We are the national agency that equips workshops in technical colleges, where students turn contract parts on CNC lathes.
We invite offers for an overhead loader on two legs that feeds a lathe with blanks and takes away the finished parts.

1. Volume and price: 120 loaders a year, at no more than EUR 16,000 each ex works.
2. Parts: oily steel blanks, 60 to 66 mm across, up to 2 kg. They stand upright on a stand, with their tops 1.0 m above the floor.
3. Chuck: its axis is level, 1.15 m above the floor and parallel to the loader's length. Its face lies 2.0 m along from the stand.
4. Lathe: 2.7 m wide and 1.6 m high, standing between the legs and loaded through its roof. Between lathe types, the spindle's place from front to back differs by up to 150 mm. The loader must suit each without moving the lathe.
5. Pace: a finished part leaves and a blank goes in during one visit to the chuck. The run between stand and chuck takes 2 s at most, full lowering 1.2 s at most.
6. Accuracy: return to a taught point within 0.1 mm, and seat each blank against the chuck's stop.
7. Space: 5.5 m long, 1.1 m deep with controls, under a duct 4.0 m above the floor. Mass up to 750 kg.
8. Floor: concrete that may be anchored into. Its height may differ by 20 mm between the legs.
9. Supply: 380 V three-phase with neutral and earth from a 16 A IEC 60309 connector, 1.7 kW; air at 0.6 MPa.
10. Safety: the guard door, the lathe's stop and a stop button must each halt it. If power or air fails, nothing may fall and no part may be let go.
11. Upkeep: wear parts in catalogue sizes, so that colleges can tender for spares, and changeable on site with hand tools.

## Design

**What the cell asks of the axes**

Upright blanks and a level chuck mean that each part turns through 90 degrees on the way. The run is 2.0 m from stand to chuck, plus about 0.2 m of gripper reach and 0.1 m to draw clear: 2.3 m. I give X 2,600 mm. The spindle's spread of 150 mm needs a cross axis, Y, with 200 mm. Lowering takes about 850 mm, so Z gets 950.

At 4 m/s² and 2 m/s the long run takes 2.3/2 + 2/4 = 1.65 s. At 1.5 m/s, lowering takes 0.85/1.5 + 1.5/4 = 0.94 s. I estimate the moving masses, with two parts, at 76 kg on X, 37 kg on Y and 23 kg on Z.

**Over the lathe, not in front of it**

A floor-standing robot would block the lathe's door. A beam on two columns leaves it free. The columns stand 3,500 apart, which leaves 3,080 between their caps. The beam runs 1,150 past the left column's middle, so the stand can lie outside the legs.

The duct at 4.0 m allows a one-piece vertical arm. A telescopic arm would be lower, but needs a second guide and drive that the price doesn't allow.

**A beam that resists twist**

The slide and arm hang 435 mm in front of the beam's middle: 37 × 9.81 × 0.435 = 158 N·m. An I-section 200 high has about 270 times less torsional stiffness than a closed tube of 200 x 120 x 6. The tube turns by about 0.09 mrad at midspan, or 0.1 mm at the lowered gripper. Under 76 kg it sags 0.36 mm at midspan and 0.42 mm on the overhang. Both repeat, so teaching takes them up.

The columns are 200 x 200 x 6 tube. Frame and columns are sawn S235 tube with laser-cut plates, welded; at 120 a year this needs no tooling. Six M24 studs level each foot, with about 25 mm of room upward and 44 down.

**Straight rails without a five-metre mill**

Milling a welded beam of 4,930 mm needs a long-bed machine, which works against the price. Instead, three identical beds of 1,020 x 180 carry the milled seats and shoulders for rails and rack. Screws jack them into line on the beam, and 4 mm of epoxy grout fixes them.

**Three drives**

On X, a ball screw loses. A 32 mm screw 2.8 m long whips at about 500 rpm, and at a lead of 32 it would have to turn at 3,750. A rack and a 30-tooth helical pinion, 200 mm a turn, do it. A 750 W motor of 2.39 N·m through 5:1 gives 2.39 × 5 × 0.95 / 0.0318 = 357 N, against 76 × 4 = 304 N. It reaches 2 m/s at 3,000 rpm. Of the four size 20 blocks, the front two carry about 900 N each at rest, with the cross arm's own overhang counted in, far below their rating.

On Y the stroke is short, so a 16 x 20 ball screw fits inside the 150 mm square aluminium cross arm together with its 400 W motor. It gives about 355 N for 37 kg.

On Z, rack and rail ride on the arm and the motor stays on the slide. The load is 23 × (9.81 + 4) = 318 N. A 400 W motor through 7:1 gives about 350 N; through 5:1 it would give 253 N. The arm is a 6063 extrusion of 40 x 50. In steel of the same section it would weigh about 8.4 kg more and need 434 N. The motor's brake holds 1.6 × 7 / 0.0239 = 469 N against a weight of 226 N.

**Changing parts in one visit**

A single gripper would have to go back to the stand with the chuck empty. I use two three-jaw air grippers at right angles on a swivel whose axis lies at 45 degrees. One points down and one at the chuck, and half a turn makes them trade places. That one motion also turns the part from upright to level. A bought pneumatic rotary cylinder does it in about 0.5 s, against two dampers.

The fingers open to 70 mm and close to 58. A sprung star between them pushes the blank onto the chuck's stop with 15 to 21 N.

I count on 220 N a jaw. With friction of 0.1 on oil, smooth fingers would hold 66 N. At 4 m/s² upward, blank and springs ask for 2 × 13.8 + 21 = 49 N. But a full-force stop while lowering, with one blank aboard, brakes at about 41 m/s² and asks for 2 × 50.5 + 21 = 122 N, so an oily blank could slip.

Each finger therefore has five sharp teeth across its grip face, with flanks at 45 degrees, hardened and ground. A tooth pressed into the blank bears sideways on its metal with about half the area that carries the jaw's force. That holds 0.5 × 3 × 220 = 330 N, against the 244 N I ask for, twice the stop's pull.

**Processes for 120 a year**

Covers, trays and the cabinet are laser-cut and bent DC01. The carriage and slide plates are milled 6061, with dowels as shoulders for the blocks. Pinions are hobbed 16MnCr5, hardened and ground. Castings would need patterns, and nothing here has a shape that repays them. Motors, reducers, guides, racks, chains, grippers, springs and valves are bought.

**Cables, air and stopping**

A cabinet 120 mm deep hangs behind the left column, within the depth of the floor plates. Three cable chains, one for each axis, lead to the head; the grippers' tubes pass through the swivel's hollow shaft. Each servo drive takes one 220 V phase.

Door, lathe and stop button reach a safety relay on two channels each. A stop brakes the axes, vents the air, then cuts the drives. Double-solenoid valves with check valves keep the grippers shut when power or the air supply fails. Proximity switches see long flags before each end of X, Y and Z, early enough to brake; polyurethane buffers are the last resort.

**Assembly and service**

The feet are levelled, the beam bolted on, the beds aligned and grouted, and rails and rack fitted. Carriage, cross arm and slide follow. The arm is fed up from below with the Z drive drawn back in its slots, and a top plate then keeps it from dropping out. Both pinions are set to their racks on slotted plates. Hood and Z cover come off by M4 screws.

**Check against the brief**

1. Price: not costed, so the EUR 16,000 isn't shown. It must be added up from suppliers' prices and shop hours before release. Sawn tube, three short beds in place of a milled beam, and bought drives serve it.
2. Parts: diameter met for blanks, 58 to 70 mm against 60 to 66. A finished part turned below 58 where it is gripped can't be held. Holding 2 kg is met by the estimate above, with 330 N against the 122 N of a full-force stop. It counts on teeth that bite and stay sharp, so it is to be tested on oily blanks; this is a weak spot. The teeth also mark finished parts, since they hold only by biting. Both points are open: would the buyer allow such marks, and how thin do finished parts get? Depending on the answer, the gripper that takes them needs fingers of its own, to be worked out before release.
3. Chuck and stand: met. The level gripper comes down to 1,045 mm, the lower finger tips to 852.
4. Lathe: met, with 3,080 mm between the legs, finger tips at 1,802 when raised, a solid 2 kg blank about 50 lower, and 200 mm across.
5. Pace: met by calculation, 1.65 s for the run and 1.01 s even for all 950 mm of lowering, and one visit.
6. Accuracy: to be tested at steady temperature. On X the pinion's teeth have 0.12 mm of play at nominal depth, so each point must be approached from the same side. Missed when the hall warms: the steel rail bows the aluminium arm by an estimated 0.15 mm a kelvin when lowered. Points must be taught at working temperature. The arm must become a steel tube, which grows in step with its rail: 40 x 50 x 3 weighs about 1 kg more, and Z then needs 24 × 13.8 = 331 N of its 350. That leaves 1.3 kg for screw inserts and item 10's check valves, so Z's mass must be added up again. Seating is to be tested.
7. Space: met, at 4.95 m long, 0.99 m deep with the cabinet shut, and 3.51 m high. Mass: met, at about 680 kg: 610 for frame and cabinet, 72 for what moves, without parts.
8. Floor: met. The studs raise a foot by about 25 mm or lower it by 44, against the 20 asked.
9. Supply: voltage, connector and air met. Rated motor outputs of 1,550 W and 100 W of 24 V supply make 1,650 W before losses. X and Z run in turn, so the draw should stay below that; to be tested.
10. Safety: missed if a tube bursts or leaks between the valves on the cross arm and a gripper, since the check valves sit at the valves and the part is then let go. They must move to the grippers' own ports, which makes the head heavier. The tubes' bends already fill the room before those ports, so the valves' place and the tubes' way have to be worked out. Against a slip in a full-force stop the fingers have their teeth (item 2). For other failures the brake and valves are laid out; the stop circuit and the grip are to be tested.
11. Upkeep: missed in part. Guides, bearings, buffers and the star's springs are catalogue sizes, but pinions and fingers are made to drawing, the grippers and the Z rack need extra threads and the ball screw needs machined ends. Exchange on site is to be tested, since a new pinion needs its mesh set again. Pinions must be exchanged for catalogue ones; would the buyer let colleges tender for the rest by drawing?

**To be done next**

None of these changes is in the model below yet.

1. Before release: work out the check valves' place at the grippers and the tubes' way to them (item 10), draw both in, and pull-test the grip on oily blanks.
2. Before release: work out how a 3 mm tube holds the rail's screws, the head's 5 mm dowels, and the screws of the head and top plate, which now sit in the extrusion's corners (item 6). Then check Z's drive and stopping distance with the new mass.
3. Before release: choose catalogue pinions whose hubs reach the racks from the reducers' shafts, draw them in, and settle the rest of item 11 with the buyer.
4. Before release: add up the price (item 1), ask the buyer about marks on finished parts and their least diameter, and work out fingers to suit (item 2).

design.py (build123d, millimetres) builds the pieces and their assembly, and ends with product, the parts list, where each made piece names the folder of its shop programs. Its other words: bodies: what moves as one, the first standing still; joins: how the copies of a body hold; joints: a tree, each at 0 in the pose drawn; after: joints that move first; holds_by: the pair that keeps a setting, or hand, or load; stops: copies that meet at the end of a range; loops: pins that close a linkage; couples: gears, screws, belts and cables; springs: their two ends; cables: drawn only; order: each copy with the way it comes from, and how far; show: about six seconds of the product at work; stands: false if it is held, hung or bolted down; mounted: what a wall, door or bench holds; along: threaded on before the wire is fixed; in_place: wound, tied or threaded where it sits; yearly: how many are made in a year; spec: the ratings, loads, sizes and flows of such a product; drives: what moves each axis; tools: tool points with their payload; unit: two parts of one bought reducer or screw. Part 1 of 5:

FILE: design.py
"""Two-leg gantry loader: X along the beam, Y across it, Z up, and a 45 degree swivel head with two grippers."""

import functools
import math
from typing import NamedTuple

from build123d import *


def both(offset, middle=0):
    return [middle - offset, middle + offset]


def row(pitch, count, middle=0):
    return [middle + pitch * (k - (count - 1) / 2) for k in range(count)]


def spots(normal, x, y, z):
    """Places on a face that looks along normal, one for each combination of x, y and z."""
    xs, ys, zs = (v if isinstance(v, list) else [v] for v in (x, y, z))
    return [Plane((a, b, c), z_dir=normal).location for a in xs for b in ys for c in zs]


def circle(diameter, angles, z=0):
    return [Rot(0, 0, angle) * Pos(diameter / 2, 0, z) for angle in angles]


def under(places, depth):
    return [place * Pos(0, 0, -depth) for place in places]


def turned_over(places):
    return [place * Rot(180, 0, 0) for place in places]


def on(seats, places):
    """Places of a piece, seen from the piece or link that it sits on."""
    return [seat * place for seat in (seats if isinstance(seats, list) else [seats]) for place in places]


UP, DOWN, LEFT, RIGHT, FRONT, REAR = (0, 0, 1), (0, 0, -1), (-1, 0, 0), (1, 0, 0), (0, -1, 0), (0, 1, 0)
STANDING, HANGING = (Align.CENTER, Align.CENTER, Align.MIN), (Align.CENTER, Align.CENTER, Align.MAX)
DIAGONALS = [45, 135, 225, 315]

# ---- Metric screws, by thread ----
PITCH = {3: 0.5, 4: 0.7, 5: 0.8, 6: 1, 8: 1.25, 12: 1.75, 24: 3}
CLEARANCE = {3: 3.4, 4: 4.5, 5: 5.5, 6: 6.6, 8: 9, 12: 13.5, 24: 26}
COUNTERBORE = {4: 8, 5: 10, 6: 11, 8: 15}
CAP_HEAD = {4: 7, 5: 8.5, 6: 10, 8: 13, 12: 18}
BUTTON_HEAD = {3: 5.7, 4: 7.6, 5: 9.5, 6: 10.5}
HEX_KEY = {3: 2.5, 4: 3, 5: 4, 6: 5, 8: 6, 12: 10}
SUNK_HEAD = 2.24
WASHERS = {6: (6.4, 12, 1.6), 8: (8.4, 16, 1.6), 12: (13, 24, 2.5), 24: (25, 44, 4)}
NUTS = {12: (18, 6), 24: (36, 21.5)}
WELD_NUT = (4, 10, 6)  # thread, outside, height
DOWEL = (6, 16)
DATUM_HOLE = DOWEL[1] / 2 + 1
OBLONG = 1  # so much longer than wide is the second hole for a pair of dowels
FINE_M12 = 1
LEAD_IN = 0.5
RUNNING = 0.04


class Guide(NamedTuple):
    rail_w: float
    rail_h: float
    screw: int
    hole: float
    sink_d: float
    sink: float
    block_w: float
    height: float
    block_l: float
    steel_l: float
    holes_along: float
    holes_across: float


class Servo(NamedTuple):
    flange: float
    pilot: float
    circle: float
    screw: int
    shaft: float
    reach: float
    length: float


class Reducer(NamedTuple):
    flange: float
    pilot: float
    pilot_h: float
    circle: float
    screw: int
    shaft: float
    shoulder: float
    reach: float
    key: float
    key_l: float
    end_screw: int
    length: float
    ratio: int
    motor: Servo


class Gear(NamedTuple):
    module: float
    face: float
    hub: float
    length: float
    recess: float
    recess_depth: float
    washer_t: float
    rack: float
    reducer: Reducer


class Chain(NamedTuple):
    width: float
    height: float
    inner_w: float
    inner_h: float
    pitch: float
    end_l: float


class Flag(NamedTuple):
    length: float
    height: float
    holes: float
    screw: int


# ---- Catalogue parts ----
X_GUIDE = Guide(20, 17.5, 5, 6, 9.5, 8.5, 44, 30, 77.5, 50.5, 36, 32)  # HGR20 rail, HGH20CA block
Y_GUIDE = Guide(15, 15, 4, 4.5, 7.5, 5.3, 34, 28, 61.4, 39.4, 26, 26)  # HGR15 rail, HGH15CA block
Z_GUIDE = Guide(20, 17.5, 5, 6, 9.5, 8.5, 44, 30, 92.2, 65.2, 50, 32)  # HGR20 rail, HGH20HA block
RAIL_PITCH, NIPPLE_D, NIPPLE_L, NIPPLE_DOWN = 60, 7, 9, 6
X_SERVO = Servo(80, 70, 90, 6, 19, 35, 130)
Y_SERVO = Servo(60, 50, 70, 5, 14, 30, 100)
Z_SERVO = Servo(60, 50, 70, 5, 14, 30, 128)
SERVO_FLANGE_T, SERVO_PILOT_H, PLUG_H, ENCODER_L = 8, 3, 20, 28
X_REDUCER = Reducer(90, 80, 10, 100, 6, 22, 12, 48, 6, 28, 8, 110, 5, X_SERVO)
Z_REDUCER = Reducer(60, 50, 5, 70, 5, 16, 7, 37, 5, 22, 5, 78, 7, Z_SERVO)
X_GEAR = Gear(2, 22, 40, 49, 32, 8, 6, 24, X_REDUCER)
Z_GEAR = Gear(1.5, 20, 28, 39, 24, 6, 5, 17, Z_REDUCER)
TEETH, HELIX, PRESSURE_ANGLE, BACKLASH = 30, 19.5283, 20, 0.12  # the standard rack helix: 200 and 150 mm a turn
X_CHAIN = Chain(92, 35, 75, 25, 46, 50)
Y_CHAIN = Chain(64, 34, 50, 25, 44, 44)
Z_CHAIN = Chain(50, 30, 38, 22, 35, 40)
CHAIN_FLOOR = 6
BUFFER_D, BUFFER_L, BUFFER_STUD = 20, 20, 9
X_BUFFER_D, X_BUFFER_L, X_BUFFER_STUD = 30, 30, 10
SWITCH_D, SWITCH_L, SWITCH_GAP = 12, 70, 2


def pitch_radius(gear):
    return gear.module * TEETH / 2 / math.cos(math.radians(HELIX))


def travel_per_turn(gear):
    return 2 * math.pi * pitch_radius(gear)


# ---- Travels ----
X_TRAVEL, Y_TRAVEL, Z_TRAVEL, SWIVEL, JAW_TRAVEL = 2600, 200, 950, 180, 6
X_FLAG, Y_FLAG, Z_FLAG = Flag(180, 4, 140, 4), Flag(70, 4, 30, 4), Flag(60, 15, 30, 5)  # each longer than its axis needs to stop
FLAG_W, FLAG_PAST = 20, 10


def flag_lead(flag):
    """How far a flag's middle lies from its switch when the axis stands on its buffer."""
    return flag.length / 2 - FLAG_PAST


def flag_holes(flag):
    return spots(UP, both(flag.holes / 2), 0, 0)


# ---- Columns, about the middle of their floor plates ----
SPAN, BEAM_Z = 3500, 2000
COLUMN, COLUMN_WALL, TUBE_R = 200, 6, 12
FOOT_W, FLOOR_D, FOOT_D, FOOT_T, FOOT_R = 380, 620, 500, 20, 10
FOOT_Z, FOOT_DRAIN = 90, 60
STUD, STUD_L = 24, 160  # screwed through the floor plate, about as deep as in a nut
STUDS = spots(UP, both(160), row(220, 3), 0)
ANCHORS, ANCHOR_D = spots(UP, row(145, 3), both(285), FOOT_T), 18
GUSSET_T, GUSSET_AT, GUSSET_TIP, GUSSET_SNIPE = 10, 81, 20, 20
GUSSET_H, LONG_GUSSET, SHORT_GUSSET = 390, 135, 80
FLARE_H, FLARE_W = 280, 102
CAP_L, CAP_W, CAP_T, SEAT_W = 420, 220, 15, 160
CAP_Z = BEAM_Z - 2 * CAP_T
COLUMN_Z = FOOT_Z + FOOT_T
CAP_BOLTS = spots(DOWN, both(140), both(42), 0) + spots(DOWN, both(185), 0, 0)
CAP_DOWELS, CAP_DOWEL = spots(DOWN, both(140), 0, 0), (10, 24)

# ---- Beam, about its underside over the left column ----
BEAM_W, BEAM_H, BEAM_WALL = 200, 120, 6
BEAM_LEFT, BEAM_RIGHT = -1150, 3780
END_PLATE_T, END_PLATE_LAND, END_VENT = 6, 3, 20
END_CAP_T, END_CAP_L, END_CAP_PLAY = 2, 56, 1
END_CAP_SCREWS = spots(RIGHT, 0, both(60), 0)
# The beam is too long for the mill, so its seats are milled on three beds, which are jacked into line and grouted
BED_W, BED_T, BED_RIB, BED_FLOOR, BED_COUNT, GROUT_T = 180, 11, 3.5, 6, 3, 4
PAD_W, PAD_T = 30, GROUT_T + BED_T
PAD_TOP = BEAM_H + PAD_T
RAIL_Y, RAIL_MIDDLE, BED_RAIL_HOLES = 65, 450, 17
BED_L = RAIL_PITCH * BED_RAIL_HOLES
BEDS = [Pos(x, 0, PAD_TOP) for x in row(BED_L, BED_COUNT, RAIL_MIDDLE)]
X_RAIL_L, X_RAIL_HOLES = BED_COUNT * BED_L, BED_COUNT * BED_RAIL_HOLES
RACK_PITCH, BED_RACK_HOLES, RACK_HOLE_IN, RACK_SINK = 125, 8, 8, 7
X_RACK_L, RACK_BACK_Y = BED_COUNT * BED_RACK_HOLES * RACK_PITCH, -40
X_RACK_LINE = RACK_BACK_Y + X_GEAR.rack - X_GEAR.module
X_RACK_HOLES = spots(UP, row(RACK_PITCH, BED_COUNT * BED_RACK_HOLES), RACK_BACK_Y + RACK_HOLE_IN - X_RACK_LINE, X_GEAR.rack / 2)
BED_SEATS, BED_CHANNEL = [(-BED_W / 2, X_GUIDE.rail_w / 2 - RAIL_Y), (RACK_BACK_Y, RAIL_Y + X_GUIDE.rail_w / 2)], (-14, 50)  # from, to
BED_STATIONS, BED_SINK, JACK = row(5 * RAIL_PITCH, 4), 6.5, (6, 12)
BED_SCREWS, BED_JACKS = spots(UP, BED_STATIONS, both(RAIL_Y), 0), spots(UP, BED_STATIONS, both(82), -PAD_T)
STOP_L, STOP_H, STOP_BUFFER_Z = 50, 52, 37
STOP_SCREWS, STOP_DOWELS, STOP_DOWEL = spots(UP, [-25, -41], 0, STOP_H), spots(UP, -9, 0, 0), (8, 20)
TRAY_T, TRAY_W, TRAY_Z, TRAY_BACK, TRAY_LIP = 2, 136, -78, 135, 72
TRAYS = {"Long tray": (645, 440), "Short tray": (1740, 210)}  # middle, length
TRAY_SCREW_Z, TRAY_SCREW_IN = 113, 30
SHELF_T, SHELF_H, SHELF_SCREW_Z = 2, 50, 36
CABLE_SHELF, CABLE_SHELF_AT = (100, 110), Pos(160, BEAM_W / 2, 54)  # length, width

# ---- Carriage, about the middle of its plate's top ----
CARRIAGE_X, CARRIAGE_L, CARRIAGE_T = -845, 440, 20
CARRIAGE_FRONT, CARRIAGE_REAR = -125, 115
X_BLOCK_X, X_BLOCK_SINK = 155, 9
X_BLOCKS = [Pos(x, y, -CARRIAGE_T - X_GUIDE.height) * Rot(0, 0, turn) for x, turn in zip(both(X_BLOCK_X), (180, 0)) for y in both(RAIL_Y)]
X_DATUMS = spots(DOWN, both(X_BLOCK_X), -RAIL_Y - (X_GUIDE.block_w + DOWEL[0]) / 2, -CARRIAGE_T)  # the front blocks lie against these dowels
X_DRIVE = Pos(35, X_RACK_LINE + pitch_radius(X_GEAR), 0)
X_MESH_L, X_MESH_W, X_MESH_T, X_MESH_SINK = 140, 110, 12, 6.5
X_MESH_SCREWS, X_MESH_SLOT, X_PINION_WAY = spots(UP, both(58), both(36), X_MESH_T), 6, 82
GUARD_T, X_GUARD_HALF, X_GUARD_FRONT, X_GUARD_REAR, X_GUARD_H, X_GUARD_FLANGE = 1.5, 38, -28, 38.5, 28.5, 62
X_GUARD_AT, X_GUARD_SCREWS = X_DRIVE * Pos(0, 0, -CARRIAGE_T), spots(DOWN, both(25), 53, -GUARD_T)
X_SWITCHES = spots(UP, 195, [4, 29], 0)
OILER_AT, OILER, OILER_SCREWS = Pos(172, -92, 0), (44, 48, 68), spots(UP, both(31), -16, 3)
OIL_WAY = spots(UP, 125, X_RACK_LINE, 0)
BOARD_L, BOARD_W, BOARD_T, BOARD_R, BOARD_LIFT = 150, 64, 1.6, 3, 10
BOARD_AT, BOARD_SCREWS = Pos(45, -86, BOARD_LIFT), spots(UP, both(70), both(27), BOARD_T)
BOARD_VALVES = ["valve a", "valve b", "valve swivel", "valve nozzle"]
BOARD_SWITCHES = ["arm up", "swivel", "grip a", "grip b", "arm down", "y front", "y rear", "x left", "x right"]
BOARD_PLUGS = {"main": (35, 24), **{name: (x, 24) for name, x in zip(BOARD_VALVES, row(-14, len(BOARD_VALVES), -38))}}
BOARD_PLUGS |= {name: (x, -24) for name, x in zip(BOARD_SWITCHES, row(14, len(BOARD_SWITCHES)))}
HOOD_T, HOOD_TOP, HOOD_BOTTOM, HOOD_R, HOOD_PLAY = 1.5, 315, -18, 40, 1
HOOD_L = CARRIAGE_L + 2 * (HOOD_PLAY + HOOD_T)
HOOD_SCREWS = spots(FRONT, [-207, -31, 120], CARRIAGE_FRONT, -10) + spots(REAR, [-207, -70, 207], CARRIAGE_REAR, -10)
HOOD_NOTCH_X, HOOD_NOTCH_Y, HOOD_NOTCH_Z = 138, -32, 76
HOOD_REAR_WAY, HOOD_SIDE_WAY = (20, 195, 75), (-112, 72, 200)  # from, to, height
VENT_W, VENT_H, VENT_Z, VENT_PITCH = 7, 80, 215, 12
VENT_XS = [x for group in row(62, 5, -4) for x in row(VENT_PITCH, 4, group)]
BRACKET_T = 3
X_CHAIN_Y, X_CHAIN_FAR_X, X_CHAIN_R = 168, 865, 150
X_CHAIN_END_X, X_CHAIN_END_Z, X_CHAIN_RISE = 165, 45, 1.5  # the ends lie 306 apart in height, over two radii; the upper run rises by degrees
X_BRACKET_FOOT, X_BRACKET_FROM = 50, 90
X_BRACKET_SCREWS = spots(UP, [-66, -46], 100, BRACKET_T)

# ---- Cross arm, about the middle of its tube over the beam's middle ----
CROSS, CROSS_WALL, CROSS_R, CROSS_FRONT, CROSS_REAR, CROSS_X = 150, 8, 3, -578, 72, -120
CROSS_IN = CROSS / 2 - CROSS_WALL
CROSS_AT = Pos(CROSS_X, 0, CROSS / 2)
CROSS_SCREWS, CROSS_ACCESS = spots(UP, [-48, -16], -105, -CROSS_IN) + spots(UP, [-35, 48], 60, -CROSS_IN), 14  # all beside the Y drive
CROSS_DOWELS = spots(UP, 48, -105, -CROSS_IN) + spots(UP, 0, 25, -CROSS_IN)
BLOCK_WAY_YS = [y for rail in both(RAIL_Y) for y in both(X_GUIDE.holes_across / 2, rail) if y < CROSS_REAR]
BLOCK_WAYS, BLOCK_WAY = spots(UP, both(X_GUIDE.holes_along / 2, -X_BLOCK_X - CROSS_X), BLOCK_WAY_YS, CROSS / 2), 11  # to the left X blocks' screws
Y_RAIL_Z, Y_RAIL_L, Y_RAIL_HOLES, Y_RAIL_MIDDLE = 42, 440, 8, -355
RAIL_SEAT_W, RAIL_SEAT_DEPTH = 16, 2  # milled in one set-up; each rail lies against its seat's lower lip
RAIL_SEAT_X, RAIL_SEAT_END = CROSS / 2 - RAIL_SEAT_DEPTH, Y_RAIL_MIDDLE + (Y_RAIL_L + RAIL_SEAT_W) / 2 + 1
RAIL_SEAT_ZS = both(Y_RAIL_Z, (RAIL_SEAT_W - Y_GUIDE.rail_w) / 2)
Y_RAILS = [Plane((RAIL_SEAT_X, Y_RAIL_MIDDLE, z), x_dir=REAR, z_dir=RIGHT).location for z in both(Y_RAIL_Z)]
SLOT_W, SLOT_END = 28, -289
NOSE, NOSE_T, NOSE_R, NOSE_SPIGOT, NOSE_PLAY, NOSE_SINK = 156, 12, 8, 3, 0.3, 4.5
NOSE_SCREWS = spots(FRONT, both(45), -NOSE_T, both(CROSS_IN + CROSS_WALL / 2))
MANIFOLD_AT, MANIFOLD = Pos(35, -35, CROSS / 2), (70, 110, 20)
MANIFOLD_SCREWS = spots(UP, 0, both(48), MANIFOLD[2])
CHAIN_SHELF, Y_CHAIN_X, Y_CHAIN_R, Y_CHAIN_BEND_Y, Y_CHAIN_END_Y = (110, 96), -133, 125, -507, -312
CHAIN_SHELF_AT = Pos(-CROSS / 2, Y_CHAIN_END_Y - 25, -CROSS / 2 - SHELF_T) * Rot(0, 0, 90)

# ---- Y drive inside the cross arm ----
SCREW_X, SCREW_D, SCREW_LEAD = 32, 16, 20
FIXED_BEARING, FLOATING_BEARING = (12, 28, 8, 17.1), (10, 26, 8, 15.1)  # 7001 and 6000: bore, outside, width, inner ring
HOUSING, HOUSING_L, HOUSING_FRONT, HOUSING_CHAMBER, HOUSING_SHOULDER = 70, 85, -135, 40, 22
BEARING_NIP = 0.2  # the outer rings stand proud of the housing, so that the cap closes the pair's ground gap and preloads it
HOUSING_SCREWS = spots(RIGHT, HOUSING / 2, [20, 57], both(24))
BEARING_CAP_D, BEARING_CAP_T, BEARING_CAP_BORE, BEARING_CAP_SCREWS = 54, 6, 24, circle(42, DIAGONALS, 6)
LOCK_NUT, COUPLING, COUPLING_Y, SCREW_END = (20, 12), (30, 35), 35, (10, 48)
COUPLING_KEYS, KEY_WAY = spots(RIGHT, HOUSING / 2, both(12, COUPLING_Y + COUPLING[1] / 2), 10), 9  # the key's ways to the two clamp screws
BALL_NUT, BALL_NUT_FLANGE, BALL_NUT_SCREWS = (28, 45), (48, 10), circle(38, DIAGONALS, 10)
SPACER_T, SPACER_BLANK = 2.5, 3  # ground to the gap that is left when the screw lies in line with the rails
BRACKET_L, BRACKET_H, BRACKET_TONGUE, BRACKET_NEAR, BRACKET_FAR, BRACKET_R = 50, 52, 22, 31, -52, 4
BRACKET_Y = CROSS_FRONT + NOSE_SPIGOT + BUFFER_L + BRACKET_L / 2
TONGUE_END = RAIL_SEAT_X + Y_GUIDE.height - SPACER_T - SCREW_X
Y_FLAG_AT = Plane((BRACKET_FAR, 0, 0), x_dir=REAR, z_dir=LEFT).location
Y_SWITCHES = spots(LEFT, -CROSS / 2, [BRACKET_Y + flag_lead(Y_FLAG), BRACKET_Y + Y_TRAVEL - flag_lead(Y_FLAG)], 0)
NOSE_BUFFER_X = SCREW_X - 40
BLOCK_L, BLOCK_W, BLOCK_H, BLOCK_BUFFER_Z = 32, 28, 20, 12
BLOCK_SCREWS = spots(UP, -24, both(7.5), BLOCK_H)
Y_STOP = Plane((CROSS / 2, BRACKET_Y + BRACKET_L / 2 + Y_TRAVEL + BUFFER_L, 0), x_dir=FRONT, z_dir=RIGHT).location

# ---- Slide, about its plate's right face, level with the ball screw and in line with the arm ----
ARM_Y = -435
SLIDE_T, SLIDE_FRONT, SLIDE_REAR, SLIDE_BOTTOM, SLIDE_TOP = 16, -118, 80, -105, 265
Y_BLOCK_YS, Z_BLOCK_ZS = [-80, 45], [-45, 185]
Y_BLOCKS = [Plane((-SLIDE_T - Y_GUIDE.height, y, z), x_dir=way, z_dir=RIGHT).location for y, way in zip(Y_BLOCK_YS, (FRONT, REAR)) for z in both(Y_RAIL_Z)]
Z_BLOCKS = [Plane((Z_GUIDE.height, 0, z), x_dir=way, z_dir=LEFT).location for z, way in zip(Z_BLOCK_ZS, (DOWN, UP))]
Y_DATUMS = spots(LEFT, -SLIDE_T, Y_BLOCK_YS, Y_RAIL_Z + (Y_GUIDE.block_w + DOWEL[0]) / 2)  # the upper Y blocks lie against these dowels
Z_DATUMS = spots(RIGHT, 0, (Z_GUIDE.block_w + DOWEL[0]) / 2, [z for block in Z_BLOCK_ZS for z in both(22, block)])  # and the Z blocks against these
Y_BLOCK_SINK, Z_BLOCK_SINK, TONGUE_SINK = 4.5, 5.5, 6.5
TONGUE_PITCH = 24
TONGUE_SCREWS = spots(RIGHT, 0, both(TONGUE_PITCH / 2, BRACKET_Y - ARM_Y), 0)
GREASE_WAYS, GREASE_WAY = spots(RIGHT, 0, BRACKET_Y + (BRACKET_L + BALL_NUT_FLANGE[1]) / 2 - ARM_Y, 0), 14  # to the ball nut's nipple
Z_STOP_Y = 37
Z_STOPS = [Plane((0, Z_STOP_Y, z), x_dir=way, z_dir=RIGHT).location for z, way in ((SLIDE_TOP, UP), (SLIDE_BOTTOM, DOWN))]
ARM_W, ARM_D = 40, 50
Z_RACK_LINE = -ARM_D / 2 - Z_GEAR.rack + Z_GEAR.module
Z_DRIVE = Plane((0, Z_RACK_LINE - pitch_radius(Z_GEAR), 205), x_dir=DOWN, z_dir=LEFT).location
Z_MESH_L, Z_MESH_W, Z_MESH_T, Z_MESH_POCKET, Z_MESH_SLOT = 112, 76, 24, 14, 8
Z_MESH_PLAY = 0.75  # all that the plate can give way once its front screws are in; the teeth engage by 3
Z_MESH_SLOTS, Z_MESH_HOLES = (spots(DOWN, both(46), y, -Z_MESH_T) for y in both(14))
Z_MESH_SCREWS = Z_MESH_SLOTS + Z_MESH_HOLES
Z_GUARD_AT, Z_GUARD_X, Z_GUARD_HALF, Z_GUARD_REAR, Z_GUARD_FOOT = Pos(Z_DRIVE.position), 63, 31, 37, 12
Z_GUARD_NOTCH, Z_GUARD_SCREWS = (39, 20), spots(FRONT, 19, -Z_MESH_W / 2 - GUARD_T, both(12))
Z_WINDOW, CABLE_WINDOW, CABLE_WINDOW_AT, WINDOW_R = (68, 64), (50, 26), (-80, 94), 6
Z_OIL_WAY = spots(UP, Z_GUIDE.height + ARM_W / 2, 0, Z_GUARD_HALF + GUARD_T)
Z_SWITCHES = spots(LEFT, -SLIDE_T, 33, [105, 185])  # arm up, arm down
COVER_T, COVER_LEFT, COVER_RIGHT, COVER_TOP, COVER_BOTTOM = 2, -133, 191, 281, -105
COVER_STEP, COVER_FOOT_X, COVER_SIDE, COVER_ROOF, COVER_LIP = (-3, 85), 48, 55, 100, 18
COVER_SLOT, COVER_SEAM = (18, 120, 155), (8, 55, -29, 235)  # width, height, and where their middles lie
COVER_SCREWS = spots(FRONT, -SLIDE_T / 2, 0, row(70, 3, 180))
STAY_AT, STAY_L, STAY_W, STAY_H, STAY_HOLE_Z = Pos(0, 0, 58), 175, 64, 22, 14
STAY_SCREWS, STAY_HOLES = spots(RIGHT, BRACKET_T, [22, 52], STAY_HOLE_Z), spots(FRONT, [80, 160], 0, STAY_HOLE_Z)
Y_BRACKET_FRONT, Y_BRACKET_REAR, Y_BRACKET_LIP, Y_BRACKET_L = -75, -5, 13, 288
Y_BRACKET_SCREWS = spots(UP, -SLIDE_T / 2, [-56, -20], BRACKET_T)
Z_CHAIN_X, Z_CHAIN_R, Z_CHAIN_FIXED_Y, Z_CHAIN_FIXED_Z, Z_CHAIN_BEND_Z, Z_CHAIN_MOVING_Z = 105, 55, -93, 165, 885, 715
Z_BRACKET_FOOT, Z_BRACKET_H, Z_BRACKET_RISE, Z_BRACKET_Z = 50, 34, 50, 128
Z_BRACKET_SCREWS = spots(RIGHT, BRACKET_T, [20, 38], 0)

# ---- Arm, about the middle of its lower end ----
ARM_X, ARM_Z = Z_GUIDE.height + ARM_W / 2, SLIDE_BOTTOM - BUFFER_L
ARM_L = SLIDE_TOP + BUFFER_L + Z_TRAVEL - ARM_Z
ARM_WALL, ARM_R, ARM_WEB, ARM_LIP = 8, 2, 7, 3
ARM_DOWELS, ARM_DOWEL = spots(DOWN, 0, both((ARM_D - ARM_WALL) / 2), 0), (5, 16)
ARM_PORTS, ARM_PORT_THREAD = spots(UP, both(13), both(18), 0), 18
Z_RAIL_L, Z_RAIL_HOLES = 1340, 23
Z_RAIL = Plane((-ARM_W / 2, 0, ARM_L - 5 - Z_RAIL_L / 2), x_dir=UP, z_dir=LEFT).location
Z_RACK_L = 1080
Z_RACK = Plane((0, Z_RACK_LINE, ARM_L - 5 - Z_RACK_L / 2), x_dir=DOWN, z_dir=LEFT).location
Z_RACK_HOLES, RACK_ACCESS = spots(FRONT, row(120, 9), Z_GEAR.module - Z_GEAR.rack, 0), 10
Z_FLAG_ZS = [Z_SWITCHES[0].position.Z + flag_lead(Z_FLAG), Z_SWITCHES[1].position.Z + Z_TRAVEL - flag_lead(Z_FLAG)]
Z_FLAGS = [Plane((0, ARM_D / 2, z - ARM_Z), x_dir=UP, z_dir=REAR).location for z in Z_FLAG_ZS]
TOP_PLATE_T, TOP_PLATE_LEFT, TOP_PLATE_REAR = 12, -48, 48
ARM_BRACKET_AT = Pos(ARM_W / 2, Z_CHAIN_FIXED_Y + 2 * Z_CHAIN_R + Z_CHAIN.height / 2, Z_CHAIN_MOVING_Z - ARM_Z)
ARM_BRACKET_FOOT, CLAMP_DOWN, CLAMP_L, CLAMP_WAY = 50, Pos(0, 0, -690), 20, (33, 14)
ARM_BRACKETS = [ARM_BRACKET_AT, CLAMP_DOWN * ARM_BRACKET_AT]  # for the chain's end, and for the clamp over the head
ARM_BRACKET_SCREWS = spots(RIGHT, BRACKET_T, -ARM_BRACKET_AT.position.Y, both(9))

# ---- Head, about the point where the grippers' axes meet; its z runs up the swivel axis ----
WRIST = Pos(-76, 0, -140) * Rot(0, 45, 0)
MOUNT_SEAT, MOUNT_W, MOUNT_TOP, MOUNT_SINK, MOUNT_DOWEL_HOLE = 50, 72, 20, 14, 9
HOLLOW, DOG_T, DOG_D, DOG_REACH, DOG_R = 14, 12, 70, 54, 3
TABLE_D, TABLE_T, ROTARY_L, ROTARY_W, ROTARY_H, ROTARY_SINK = 75, 12, 152, 80, 46, 7
TABLE_Z = MOUNT_TOP + DOG_T
ROTARY_Z = TABLE_Z + TABLE_T
ROTARY_BACK = ROTARY_Z + ROTARY_H
TABLE_SCREWS, TABLE_DOWELS, TABLE_DOWEL = spots(DOWN, 0, both(25), 0), spots(DOWN, both(25), 0, 0), (6, 28)
ROTARY_SCREWS, ROTARY_DOWELS = spots(DOWN, both(48), both(30), 0), spots(DOWN, both(48), 0, 0)
ADAPTER_SLOPE, ADAPTER_LAND, ADAPTER_GRIP = 58, 22, 45
DAMPER_PLATE_T, DAMPER_PLATE_W, DAMPER_PLATE_FROM, DAMPER_PLATE_TO = 6, 120, 16, 88
DAMPER_SCREWS = spots(RIGHT, 0, both(25), ROTARY_Z + ROTARY_H / 2)
DAMPERS, DAMPER_L = spots(RIGHT, 0, both(47), TABLE_Z - 4), 90
NOZZLE_DOWN, NOZZLE_IN, NOZZLE_L, BANJO_D, BANJO_H, BANJO_Z = 19, 8, 70, 10, 17, 12  # aimed at the chuck's seat, 120 beyond the fingers
NOZZLE_AT = Plane((-35, ROTARY_W / 2, -16), x_dir=Vector(LEFT).rotate(Axis.Y, -NOZZLE_DOWN), z_dir=REAR).location
GRIPPER_D, GRIPPER_H, GRIPPER_SINK, GRIPPER_BORE = 70, 55, 6, 50
GRIPPER_SCREWS, GRIPPER_DOWELS, GRIPPER_DOWEL = circle(58, [60, 180, 300]), circle(58, [0, 240]), (4, 12)
GRIPPER_SEATS = [Rot(0, 0, turn) * Rot(0, -135, 0) * Pos(0, 0, MOUNT_SEAT) * Rot(0, 0, 90) for turn in (0, 180)]
JAW_ANGLES, JAW_W, JAW_IN, JAW_TOP, JAW_PIN = [0, 120, 240], 14, 12, 59, (17, 36)
PISTON_TRAVEL = 12
FINGER_H, FINGER_BASE, FINGER_T, FINGER_TIP, FINGER_LIP, FINGER_R = 84, 12, 12, 7, 3, 3
TOOTH_PITCH, TOOTH_H, TOOTH_COUNT = 8, 1, 5  # few teeth, so that each bites through the oil
FINGER_SCREWS = spots(UP, [17.5, 27.5], 0, FINGER_BASE)
PUSHER_Z, PUSHER_T, PUSHER_W, PUSHER_R, PUSHER_TURN, PUSHER_TRAVEL = 87, 21, 15, 6, 38, 8
POST_CIRCLE, POST_D, POST_L, POST_PLAY, POST_HEAD, POST_THREAD = 58, 6, 40, 0.3, (10, 4.5), (5, 9.5)
PUSHER_POSTS = on(Rot(0, 0, PUSHER_TURN), circle(POST_CIRCLE, JAW_ANGLES, GRIPPER_H))
PUSHER_PIN = (6, 32)
PUSHER_PIN_Z = GRIPPER_H + PUSHER_TRAVEL
SPRING_WIRE, SPRING_D, SPRING_COILS, SPRING_FREE, SPRING_L = 0.6, 8, 12, 50, PUSHER_Z - GRIPPER_H  # three push with 15 to 21 N

CABINET_AT = Pos(0, COLUMN / 2, 730)
CABINET_W, CABINET_D, CABINET_H, CABINET_T, CABINET_LIP, COLLAR = 380, 120, 915, 2, 22, 10
CABINET_SCREWS = spots(REAR, both(70), CABINET_T, [30, CABINET_H - 30])
GASKET_W, GASKET_H, GASKET_SQUEEZE = 12, 6, 2
LID_T, LID_GAP, LID_RIM, LID_SWING = 1.5, COLLAR + GASKET_H - GASKET_SQUEEZE, 13, 120
LID_AT = Pos(0, CABINET_D + LID_GAP, CABINET_H / 2)
HINGE_D, HINGE_L, HINGE_PIN, HINGE_OUT, HINGE_LUG = 12, 30, (6, 55), 7, 10
HINGES = [Pos(-CABINET_W / 2 - HINGE_OUT, CABINET_D, z) for z in both(330, CABINET_H / 2)]
LATCHES = [Plane((146, CABINET_D + LID_GAP + LID_T, z), x_dir=RIGHT, z_dir=REAR).location for z in both(230, CABINET_H / 2)]
LATCH_L, LATCH_HEAD, LATCH_SHAFT, LATCH_SQUARE, LATCH_TURN = LID_T + LID_GAP + CABINET_T, (28, 5), 12, 8, 90
CAM_REACH, CAM_W, CAM_T, CAM_RAMP, CAM_TAPER = 35, 16, 3, 2.4, 65
LATCH_END = 0.5 - LATCH_L - CAM_T  # the square ends short of the cam's back, so that the screw clamps the cam
PANEL_W, PANEL_H, PANEL_T, PANEL_Y = 330, 830, 4, 10
STANDOFF_D, STANDOFF_H = 12, PANEL_Y - CABINET_T
PANEL_SCREWS = spots(REAR, both(148), PANEL_Y + PANEL_T, [55, 485, 861])
SIDE_Y, FAN_Z, OUTLET_Z, FAN, FAN_T = 64, 168, 830, 80, 25
FILTER, FILTER_MAT, FILTER_SCREWS = (124, 90, 20), (110, 62, 15), spots(DOWN, both(35.75), both(35.75), 0)
FILTERS = [Plane((side * (CABINET_W / 2 - CABINET_T), SIDE_Y, z), x_dir=UP, z_dir=(-side, 0, 0)).location for side, z in ((1, FAN_Z), (-1, OUTLET_Z))]
FAN_SCREWS = on(FILTERS, under(FILTER_SCREWS, -CABINET_T))
LOUVRE, LOUVRE_PITCH, LOUVRES = (58, 7), 11, 10
MAIN_SWITCH, STOP_BUTTON, MODE_SWITCH, RESET_BUTTON = spots(LEFT, -CABINET_W / 2, SIDE_Y, [330, 565, 620, 665])
SOCKETS = spots(LEFT, -CABINET_W / 2, SIDE_Y, row(50, 3, 460))  # guard door, lathe, teach pendant
PANEL_DEVICES = [*SOCKETS, STOP_BUTTON, MODE_SWITCH, RESET_BUTTON]
PANEL_HOLE, PANEL_THREAD, BARREL = 22.5, 22, 30
RING_NUT = (PANEL_THREAD, 29, 6)
EARTH_LUGS = [Pos(-148, PANEL_Y + PANEL_T, 130), Pos(10, CABINET_T, 30) * Rot(0, -90, 0)]  # panel, frame
LID_LUG = Pos(-140, CABINET_D + LID_GAP - WELD_NUT[2], 380) * Rot(0, 0, 180)
LUG_T, LUG_BARREL, LUG_L, EARTH_WASHER = 0.8, 4.6, 16, (4.3, 8, 0.5)
EARTH_HOLES, LID_EARTH_HOLES = on(EARTH_LUGS, spots(REAR, 0, 0, 0)), on(LID_LUG, spots(REAR, 0, 0, 0))
ENTRY_X, ENTRY, ENTRY_WAY, LANE_PITCH = -20, (30, 108, 12), (16, 76), 9
ENTRY_SCREWS, SMALL_GROMMET_YS = spots(UP, 0, both(46), 0), both(35)
ENTRY_Y = X_CHAIN_Y - COLUMN / 2 - LANE_PITCH / 2
INLET_X, INLET_Y, INLET_FLANGE, INLET_INSERT, INLET_WAY = -140, 62, (75, 6), (46, 25), 48
INLET_SHROUD, INLET_PINS = (56.1, 48.8, 37), (26.5, 5, 7)  # IEC 60309, 16 A, 3P+N+E: outside, inside, depth; circle, pin, earth pin
INLET_SCREWS = spots(UP, both(30), both(30), 0)
UNITS = {  # width, height, depth, places on the panel
    "Servo drive": (175, 160, 50, [(77.5, z) for z in row(-190, 3, 580)]),
    "Controller": (50, 100, 80, [(-115, 730)]),
}
PLUG_STRIP = 6
DIN_RAIL_L, DIN_RAIL_ZS, DIN_RAIL = 280, [110, 240], (35, 27, 7.5, 1)
DIN_SCREWS = spots(REAR, both(132), DIN_RAIL[3], 0)
MODULES = {  # width, height, depth, rail, places along it
    "Breaker": (72, 82, 72, 0, [-88]), "Mains filter": (60, 100, 70, 0, [-15]), "Contactor": (45, 78, 86, 0, [45, 93]),
    "Safety relay": (130, 110, 85, 1, [-61]), "Terminal block": (44, 60, 60, 1, [27]), "Power supply": (70, 90, 55, 1, [85]),
}
REGULATOR_AT, DUMP_VALVE_AT = (Pos(x, COLUMN / 2, 1840) for x in (-65, 40))
DUMP_VALVE, DUMP_COIL, AIR_PORT_Y = (50, 60, 70), (20, 30, 27), 26
REGULATOR_SCREWS = spots(REAR, both(12), 3, 50)


# ---- Features ----
def holes(places, diameter, depth):
    with Locations(*places):
        Cylinder(diameter / 2, depth, align=HANGING, mode=Mode.SUBTRACT)


def tapped(places, thread, depth):
    """Blind threads, drilled three pitches deeper."""
    holes(places, thread, depth)
    holes(places, thread - PITCH[thread], depth + 3 * PITCH[thread])


def counterbored(places, thread, depth, sink):
    holes(places, CLEARANCE[thread], depth)
    holes(places, COUNTERBORE[thread], sink)


def countersunk(places, thread, depth):
    holes(places, CLEARANCE[thread], depth)
    with Locations(*places):
        Cone(thread / 2, SUNK_HEAD * thread / 2, (SUNK_HEAD - 1) * thread / 2, align=HANGING, mode=Mode.SUBTRACT)


def seat(places, diameter, depth):
    """A bore that takes a pilot or a bearing, with its lead-in."""
    holes(places, diameter, depth)
    with Locations(*places):
        Cone(diameter / 2, diameter / 2 + LEAD_IN, LEAD_IN, align=HANGING, mode=Mode.SUBTRACT)


def hole_and_oblong(pair, diameter, depth):
    """Takes two dowels: the round hole sets the place, and the oblong one, which points at it, sets only the angle."""
    first, second = pair
    holes([first], diameter, depth)
    with BuildSketch(Plane(second.position, x_dir=first.position - second.position, z_dir=Plane(second).z_dir), mode=Mode.PRIVATE) as oblong:
        SlotCenterToCenter(OBLONG, diameter)
    extrude(oblong.sketch, -depth, mode=Mode.SUBTRACT)


def slab(x, y, z, mode=Mode.ADD):
    """A box between two values of each of x, y and z."""
    with Locations((min(x), min(y), min(z))):
        Box(*(abs(b - a) for a, b in (x, y, z)), align=Align.MIN, mode=mode)


def round_bar(diameter, start, end, mode=Mode.ADD):
    with Locations((0, 0, min(start, end))):
        Cylinder(diameter / 2, abs(end - start), align=STANDING, mode=mode)


def corner(sketch, point):
    return sketch.vertices().sort_by_distance((*point, 0))[0]


def outline(plane, points, radii=()):
    """A polygon; radii lists (corner number, radius)."""
    with BuildSketch(plane) as sketch:
        Polygon(*points, align=None)
        for number, radius in radii:
            fillet(corner(sketch, points[number]), radius)
    return sketch.sketch


def rounded(plane, width, height, radius, middle=(0, 0)):
    with BuildSketch(plane) as sketch:
        with Locations(middle):
            RectangleRounded(width, height, radius)
    return sketch.sketch


def bent_section(plane, path, thickness, radius):
    """The section of a bent sheet: one face runs through path, and the metal lies to its left."""
    points = [Vector(p) for p in path]
    ways = [(b - a).normalized() for a, b in zip(points, points[1:])]
    normals = [Vector(-way.Y, way.X) for way in ways]
    mitres = [normals[0], *((m + n) / (1 + m.dot(n)) for m, n in zip(normals, normals[1:])), normals[-1]]
    other = [tuple(p + m * thickness)[:2] for p, m in zip(points, mitres)]
    radii = []
    for k in range(1, len(path) - 1):
        pair = [k, 2 * len(path) - 1 - k]
        outer, inner = pair if ways[k - 1].cross(ways[k]).Z > 0 else pair[::-1]
        radii += [(inner, radius), (outer, radius + thickness)]
    return outline(plane, [*path, *other[::-1]], radii)


def block_holes(guide):
    return spots(UP, both(guide.holes_along / 2), both(guide.holes_across / 2), guide.height)


def rail_holes(guide, count):
    return spots(UP, row(RAIL_PITCH, count), 0, guide.rail_h)


def chain_end_holes(chain):
    """On the floor of a chain's end link, whose middle is the origin."""
    return spots(DOWN, 0, both(chain.inner_w / 2 - 7), -chain.height / 2)


def tray_screws(length):
    return spots(REAR, both(length / 2 - TRAY_SCREW_IN), TRAY_T, TRAY_SCREW_Z)


def shelf_screws(size):
    return spots(REAR, both(size[0] / 2 - 20), SHELF_T, SHELF_SCREW_Z)


def unit_screws(name):
    return spots(REAR, 0, 2, both(UNITS[name][1] / 2 + 8))


# ---- Where the links and their larger parts stand ----
COLUMNS = [Pos(x, 0, 0) for x in (0, SPAN)]
BEAM = Pos(0, 0, BEAM_Z)
CARRIAGE = Pos(CARRIAGE_X, 0, BEAM_Z + PAD_TOP + X_GUIDE.height + CARRIAGE_T)
CROSS_ARM = CARRIAGE * CROSS_AT
SLIDE = CROSS_ARM * Pos(RAIL_SEAT_X + Y_GUIDE.height + SLIDE_T, ARM_Y, 0)
ARM = SLIDE * Pos(ARM_X, 0, ARM_Z)
HEAD = ARM * WRIST
X_STOPS = [Pos(CARRIAGE_X - CARRIAGE_L / 2 - X_BUFFER_L, -RAIL_Y, PAD_TOP), Pos(CARRIAGE_X + CARRIAGE_L / 2 + X_TRAVEL + X_BUFFER_L, -RAIL_Y, PAD_TOP) * Rot(0, 0, 180)]
X_FLAG_XS = [flag_lead(X_FLAG), X_TRAVEL - flag_lead(X_FLAG)]
X_FLAGS = [Pos(CARRIAGE_X + switch.position.X + x, switch.position.Y, PAD_TOP - BED_T + BED_FLOOR) for switch, x in zip(X_SWITCHES, X_FLAG_XS)]
TRAY_SEATS = {name: Pos(x, BEAM_W / 2, TRAY_Z) for name, (x, _) in TRAYS.items()}
SCREW_AXIS = CROSS_ARM * Pos(SCREW_X, HOUSING_FRONT, 0) * Rot(-90, 0, 0)
X_CHAIN_FIXED = BEAM * Pos(TRAYS["Long tray"][0] - TRAYS["Long tray"][1] / 2 + 45, X_CHAIN_Y, TRAY_Z + TRAY_T + X_CHAIN.height / 2)
X_CHAIN_MOVING = CARRIAGE * Pos(X_CHAIN_END_X, X_CHAIN_Y, X_CHAIN_END_Z) * Rot(0, -X_CHAIN_RISE, 0) * Pos(0, 0, X_CHAIN.height / 2)
Y_CHAIN_FIXED = CROSS_ARM * Pos(Y_CHAIN_X, Y_CHAIN_END_Y, -CROSS / 2 + Y_CHAIN.height / 2) * Rot(0, 0, -90)
Y_CHAIN_MOVING = CROSS_ARM * Pos(Y_CHAIN_X, Y_CHAIN_BEND_Y + (Y_CHAIN.height + Y_CHAIN.end_l + 1) / 2, SLIDE_TOP - Y_CHAIN.height / 2) * Rot(0, 0, -90) * Rot(180, 0, 0)
Z_CHAIN_FIXED = SLIDE * Plane((Z_CHAIN_X, Z_CHAIN_FIXED_Y, Z_CHAIN_FIXED_Z), x_dir=UP, z_dir=REAR).location
Z_CHAIN_MOVING = SLIDE * Plane((Z_CHAIN_X, Z_CHAIN_FIXED_Y + 2 * Z_CHAIN_R, Z_CHAIN_MOVING_Z), x_dir=UP, z_dir=FRONT).location
X_BRACKET_AT = Pos(X_CHAIN_END_X, 0, 0)
Y_BRACKET_AT = Pos(0, 0, SLIDE_TOP)
Z_BRACKET_AT = Pos(0, Z_CHAIN_FIXED_Y - Z_CHAIN.height / 2 - BRACKET_T, Z_BRACKET_Z)
COVER_AT = Pos(0, SLIDE_FRONT, 0)


def chain_holes_in(piece_at, chain_end, chain):
    """The screw holes of a chain's end link, seen from the sheet that it lies on."""
    return turned_over(on(piece_at.inverse() * chain_end, chain_end_holes(chain)))


# ---- Columns ----
def make_floor_plate():
    with BuildPart() as plate:
        extrude(rounded(Plane.XY, FOOT_W, FLOOR_D, FOOT_R), FOOT_T)
        holes(under(STUDS, -FOOT_T), STUD, FOOT_T)
        holes(ANCHORS, ANCHOR_D, FOOT_T)
    return plate.part


def make_foot_plate():
    with BuildPart() as plate:
        extrude(rounded(Plane.XY, FOOT_W, FOOT_D, FOOT_R), FOOT_T)
        holes(under(STUDS, -FOOT_T), CLEARANCE[STUD], FOOT_T)
        holes([Pos(0, 0, FOOT_T)], FOOT_DRAIN, FOOT_T)  # vents the column
    return plate.part


def make_column():
    with BuildPart() as column:
        with BuildSketch():
            RectangleRounded(COLUMN, COLUMN, TUBE_R)
            RectangleRounded(COLUMN - 2 * COLUMN_WALL, COLUMN - 2 * COLUMN_WALL, TUBE_R - COLUMN_WALL, mode=Mode.SUBTRACT)
        extrude(amount=CAP_Z - COLUMN_Z)
    return column.part


def make_cabinet_column():
    with BuildPart() as column:
        add(make_column())
        holes(on(Pos(0, 0, -COLUMN_Z) * CABINET_AT, under(CABINET_SCREWS, CABINET_T)), 6, COLUMN_WALL)
        holes(on(Pos(0, 0, -COLUMN_Z) * CABINET_AT, under(EARTH_HOLES[1:], CABINET_T)), 4, COLUMN_WALL)
        holes(on(on(Pos(0, 0, -COLUMN_Z), [REGULATOR_AT, DUMP_VALVE_AT]), under(REGULATOR_SCREWS, 3)), 5, COLUMN_WALL)
    return column.part


def gusset(width, height):
    """A rib with its root corner cut back for the seam that passes there."""
    with BuildPart() as rib:
        extrude(outline(Plane.XY, [(GUSSET_SNIPE, 0), (width, 0), (width, GUSSET_T), (GUSSET_TIP, height), (0, height), (0, GUSSET_SNIPE)]), GUSSET_T)
    return rib.part


def make_long_gusset():
    return gusset(LONG_GUSSET, GUSSET_H)


def make_short_gusset():
    return gusset(SHORT_GUSSET, GUSSET_H)


def make_head_flare():
    return gusset(FLARE_W, FLARE_H)


def make_column_cap():
    with BuildPart() as cap:
        extrude(rounded(Plane.XY, CAP_L, CAP_W, FOOT_R), CAP_T)
        holes(CAP_BOLTS, CLEARANCE[12], CAP_T)
        holes(CAP_DOWELS, CAP_DOWEL[0], CAP_T)
    return cap.part


# ---- Beam ----
def make_beam_seat():
    with BuildPart() as plate:
        extrude(rounded(Plane.XY, CAP_L, SEAT_W, FOOT_R), CAP_T)
        holes(CAP_BOLTS, 12, CAP_T)
        hole_and_oblong(CAP_DOWELS, CAP_DOWEL[0], CAP_T)
    return plate.part


def make_beam():
    with BuildPart() as beam:
        with BuildSketch(Plane.YZ.offset(BEAM_LEFT)):
            with Locations((0, BEAM_H / 2)):
                RectangleRounded(BEAM_W, BEAM_H, TUBE_R)
                RectangleRounded(BEAM_W - 2 * BEAM_WALL, BEAM_H - 2 * BEAM_WALL, TUBE_R - BEAM_WALL, mode=Mode.SUBTRACT)
        extrude(amount=BEAM_RIGHT - BEAM_LEFT)
        for name, (_, length) in TRAYS.items():
            holes(on(TRAY_SEATS[name], under(tray_screws(length), TRAY_T)), 6, BEAM_WALL)
        holes(on(CABLE_SHELF_AT, under(shelf_screws(CABLE_SHELF), SHELF_T)), 5, BEAM_WALL)
        holes(on(BEDS, under(BED_SCREWS, PAD_T)), 6, BEAM_WALL)
    return beam.part


def make_beam_end_plate():
    with BuildPart() as plate:
        extrude(rounded(Plane.YZ, BEAM_W - 2 * END_PLATE_LAND, BEAM_H - 2 * END_PLATE_LAND, TUBE_R - END_PLATE_LAND), END_PLATE_T)
        holes(under(END_CAP_SCREWS, -END_PLATE_T), 5, END_PLATE_T)
        holes(spots(RIGHT, END_PLATE_T, 0, 0), END_VENT, END_PLATE_T)
    return plate.part


def make_end_cap():
    """A folded lid over the beam's right end."""
    half_w, half_h = BEAM_W / 2 + END_CAP_PLAY, BEAM_H / 2 + END_CAP_PLAY
    with BuildPart() as cap:
        for plane, half, across in ((Plane.XY, half_w, half_h), (Plane.XZ, half_h, half_w)):
            section = bent_section(plane, [(-END_CAP_L, half), (0, half), (0, -half), (-END_CAP_L, -half)], END_CAP_T, END_CAP_T)
            extrude(section, across - END_CAP_T, both=True)
        holes(under(END_CAP_SCREWS, -END_CAP_T), CLEARANCE[5], END_CAP_T)
    return cap.part


def make_guide_bed():
    """Seats and shoulders for both rails and the rack. The three beds are alike, so each has the holes of all three places"""
    rack_xs = [x - bed.position.X for bed in BEDS for x in row(RACK_PITCH, len(X_RACK_HOLES), RAIL_MIDDLE) if abs(x - bed.position.X) < BED_L / 2]
    flags = [bed.inverse() * flag for bed, flag in zip((BEDS[0], BEDS[-1]), X_FLAGS)]
    with BuildPart() as bed:
        slab(both(BED_L / 2), both(BED_W / 2), (-BED_T, BED_RIB))
        for across in BED_SEATS:
            slab(both(BED_L / 2), across, (0, BED_RIB), Mode.SUBTRACT)
        slab(both(BED_L / 2), BED_CHANNEL, (BED_FLOOR - BED_T, 0), Mode.SUBTRACT)
        holes(spots(UP, row(RAIL_PITCH, BED_RAIL_HOLES), both(RAIL_Y), 0), X_GUIDE.screw, BED_T)
        holes(spots(UP, rack_xs, RACK_BACK_Y + RACK_HOLE_IN, 0), 6, BED_T)
        holes(on(flags, flag_holes(X_FLAG)), X_FLAG.screw, BED_FLOOR)
        holes(under(BED_JACKS, -PAD_T - BED_RIB), JACK[0], BED_T + BED_RIB)
        counterbored(BED_SCREWS, 6, BED_T, BED_SINK)
    return bed.part


def make_grout():
    """Poured between beam and beds once these lie in line"""
    with BuildPart() as grout:
        Box(X_RAIL_L, BEAM_W - 2 * TUBE_R, GROUT_T, align=HANGING)
        for x in row(BED_L, BED_COUNT):
            holes(on(Pos(x, 0, 0), BED_SCREWS + under(BED_JACKS, -PAD_T)), CLEARANCE[6], GROUT_T)
    return grout.part

def make_stop_pad():
    with BuildPart() as pad:
        slab((-STOP_L, 0), both(PAD_W / 2), (-PAD_T, 0))
        holes(under(STOP_SCREWS, STOP_H), 8, PAD_T)
        holes(STOP_DOWELS, STOP_DOWEL[0], PAD_T)
    return pad.part


def make_x_stop():
    with BuildPart() as stop:
        slab((-STOP_L, 0), both(PAD_W / 2), (0, STOP_H))
        holes(STOP_SCREWS, CLEARANCE[8], STOP_H)
        holes(turned_over(STOP_DOWELS), STOP_DOWEL[0], STOP_DOWEL[1] / 2 + 1)
        tapped(spots(RIGHT, 0, 0, STOP_BUFFER_Z), 8, X_BUFFER_STUD + 2)
    return stop.part


def flag_bar(flag):
    """The steel target of a proximity switch: it covers the switch from where the axis must brake to beyond the buffer"""
    with BuildPart() as target:
        Box(flag.length, FLAG_W, flag.height, align=STANDING)
        countersunk(under(flag_holes(flag), -flag.height), flag.screw, flag.height)
    return target.part


def make_x_flag():
    return flag_bar(X_FLAG)


def make_y_flag():
    return flag_bar(Y_FLAG)


def make_z_flag():
    return flag_bar(Z_FLAG)


def tray(length):
    with BuildPart() as channel:
        extrude(bent_section(Plane.YZ, [(0, TRAY_BACK), (0, 0), (TRAY_W, 0), (TRAY_W, TRAY_LIP)], TRAY_T, TRAY_T), length / 2, both=True)
        holes(tray_screws(length), CLEARANCE[6], TRAY_T)
    return channel.part


def make_long_tray():
    with BuildPart() as channel:
        add(tray(TRAYS["Long tray"][1]))
        holes(chain_holes_in(BEAM * TRAY_SEATS["Long tray"], X_CHAIN_FIXED, X_CHAIN), CLEARANCE[5], TRAY_T)
    return channel.part


def make_short_tray():
    return tray(TRAYS["Short tray"][1])


def shelf(size):
    with BuildPart() as angle:
        extrude(bent_section(Plane.YZ, [(0, SHELF_H), (0, 0), (size[1], 0)], SHELF_T, SHELF_T), size[0] / 2, both=True)
        holes(shelf_screws(size), CLEARANCE[5], SHELF_T)
    return angle.part


def make_cable_shelf():
    return shelf(CABLE_SHELF)


# ---- Carriage ----
def make_carriage_plate():
    with BuildPart() as plate:
        slab(both(CARRIAGE_L / 2), (CARRIAGE_FRONT, CARRIAGE_REAR), (-CARRIAGE_T, 0))
        counterbored(on(X_BLOCKS, under(block_holes(X_GUIDE), -CARRIAGE_T)), X_GUIDE.screw, CARRIAGE_T, X_BLOCK_SINK)
        holes([X_DRIVE], X_PINION_WAY, CARRIAGE_T)
        holes(on(X_DRIVE, under(X_MESH_SCREWS, X_MESH_T)), 8, CARRIAGE_T)
        holes(on(CROSS_AT, under(CROSS_SCREWS, CROSS_WALL)), 8, CARRIAGE_T)
        holes(on(CROSS_AT, under(CROSS_DOWELS, CROSS_WALL)), DOWEL[0], DOWEL[1] / 2 + 2)
        holes(X_DATUMS, DOWEL[0], DATUM_HOLE)
        tapped(on(X_GUARD_AT, under(X_GUARD_SCREWS, GUARD_T)), 4, 8)
        holes(X_SWITCHES, SWITCH_D, CARRIAGE_T)
        holes(OIL_WAY, CLEARANCE[5], CARRIAGE_T)
        tapped(on(OILER_AT, under(OILER_SCREWS, 3)), 4, 9)
        tapped(on(X_BRACKET_AT, under(X_BRACKET_SCREWS, BRACKET_T)), 5, 11)
        tapped(on(BOARD_AT, under(BOARD_SCREWS, BOARD_T + BOARD_LIFT)), 3, 8)
        tapped(HOOD_SCREWS, 4, 10)
    return plate.part


def make_x_mesh_plate():
    """Carries the X reducer; its slots set the pinion's depth of mesh"""
    with BuildPart() as plate:
        extrude(rounded(Plane.XY, X_MESH_L, X_MESH_W, WINDOW_R), X_MESH_T)
        seat([Pos(0, 0, X_MESH_T)], X_REDUCER.pilot, X_MESH_T)
        counterbored(turned_over(circle(X_REDUCER.circle, DIAGONALS)), X_REDUCER.screw, X_MESH_T, X_MESH_SINK)
        with BuildSketch():
            with Locations(*[(p.position.X, p.position.Y) for p in X_MESH_SCREWS]):
                SlotCenterToCenter(X_MESH_SLOT, CLEARANCE[8], rotation=90)
        extrude(amount=X_MESH_T, mode=Mode.SUBTRACT)
    return plate.part


def make_x_guard():
    """Hangs round the X pinion on the three sides that the rack leaves open"""
    with BuildPart() as guard:
        wall = [(X_GUARD_FLANGE, 0), (X_GUARD_REAR, 0), (X_GUARD_REAR, -X_GUARD_H)]
        extrude(bent_section(Plane.YZ, wall, GUARD_T, GUARD_T), X_GUARD_HALF - GUARD_T, both=True)
        ends = [(-X_GUARD_HALF, X_GUARD_FRONT), (-X_GUARD_HALF, X_GUARD_REAR), (X_GUARD_HALF, X_GUARD_REAR), (X_GUARD_HALF, X_GUARD_FRONT)]
        extrude(bent_section(Plane.XY.offset(-X_GUARD_H), ends, GUARD_T, GUARD_T), X_GUARD_H - 2 * GUARD_T, dir=UP)
        holes(X_GUARD_SCREWS, CLEARANCE[4], GUARD_T)
    return guard.part


def transverse_angle():
    return math.atan(math.tan(math.radians(PRESSURE_ANGLE)) / math.cos(math.radians(HELIX)))


def pinion(gear):
    """Right-hand helical teeth on a keyed hub; one tooth points along -y at half the face width"""
    radius, shaft = pitch_radius(gear), gear.reducer
    base, tip, root = radius * math.cos(transverse_angle()), radius + gear.module, radius - 1.25 * gear.module
    twist = gear.face * math.tan(math.radians(HELIX)) / radius
    involute = lambda angle: math.tan(angle) - angle
    half = lambda r: math.pi / (2 * TEETH) - BACKLASH / (2 * radius) + involute(transverse_angle()) - involute(math.acos(min(base / r, 1)))
    flank = [root + (tip - root) * k / 6 for k in range(7)]
    with BuildPart() as wheel:
        with BuildSketch(mode=Mode.PRIVATE) as teeth:
            with BuildLine():
                for k in range(TEETH):
                    at = lambda r, turn: (r * math.sin(turn), -r * math.cos(turn))
                    middle, following = (2 * math.pi * n / TEETH - twist / 2 for n in (k, k + 1))
                    Spline([at(r, middle - half(r)) for r in flank])
                    RadiusArc(at(tip, middle - half(tip)), at(tip, middle + half(tip)), -tip)
                    Spline([at(r, middle + half(r)) for r in flank])
                    RadiusArc(at(root, middle + half(root)), at(root, following - half(root)), -root)
            make_face()
        add(Solid.extrude_linear_with_rotation(teeth.sketch.face(), (0, 0, 0), (0, 0, gear.face), math.degrees(twist)))
        round_bar(gear.hub, gear.face, gear.length)
        seat([Pos(0, 0, gear.length)], shaft.shaft, gear.length)
        round_bar(gear.recess, 0, gear.recess_depth, Mode.SUBTRACT)
        slab((0, keyway_top(shaft)), both(shaft.key / 2), (0, gear.length), Mode.SUBTRACT)  # DIN 6885 keyway; its corners and the tooth roots are drawn sharp
    return wheel.part


def keyway_top(reducer):
    return reducer.shaft / 2 + 0.5 * reducer.key - 0.2


def make_x_pinion():
    return pinion(X_GEAR)


def make_z_pinion():
    return pinion(Z_GEAR)


def end_washer(gear):
    """Draws a pinion against its shaft's shoulder"""
    with BuildPart() as washer:
        Cylinder(gear.recess / 2 - 1, gear.washer_t, align=HANGING)
        chamfer(washer.edges().sort_by(Axis.Z)[-1], LEAD_IN)
        countersunk([Pos()], gear.reducer.end_screw, gear.washer_t)
    return washer.part


def make_x_end_washer():
    return end_washer(X_GEAR)


def make_z_end_washer():
    return end_washer(Z_GEAR)


def hood_path():
    return [(CARRIAGE_FRONT, HOOD_BOTTOM), (CARRIAGE_FRONT, HOOD_TOP - HOOD_T), (CARRIAGE_REAR, HOOD_TOP - HOOD_T), (CARRIAGE_REAR, HOOD_BOTTOM)]
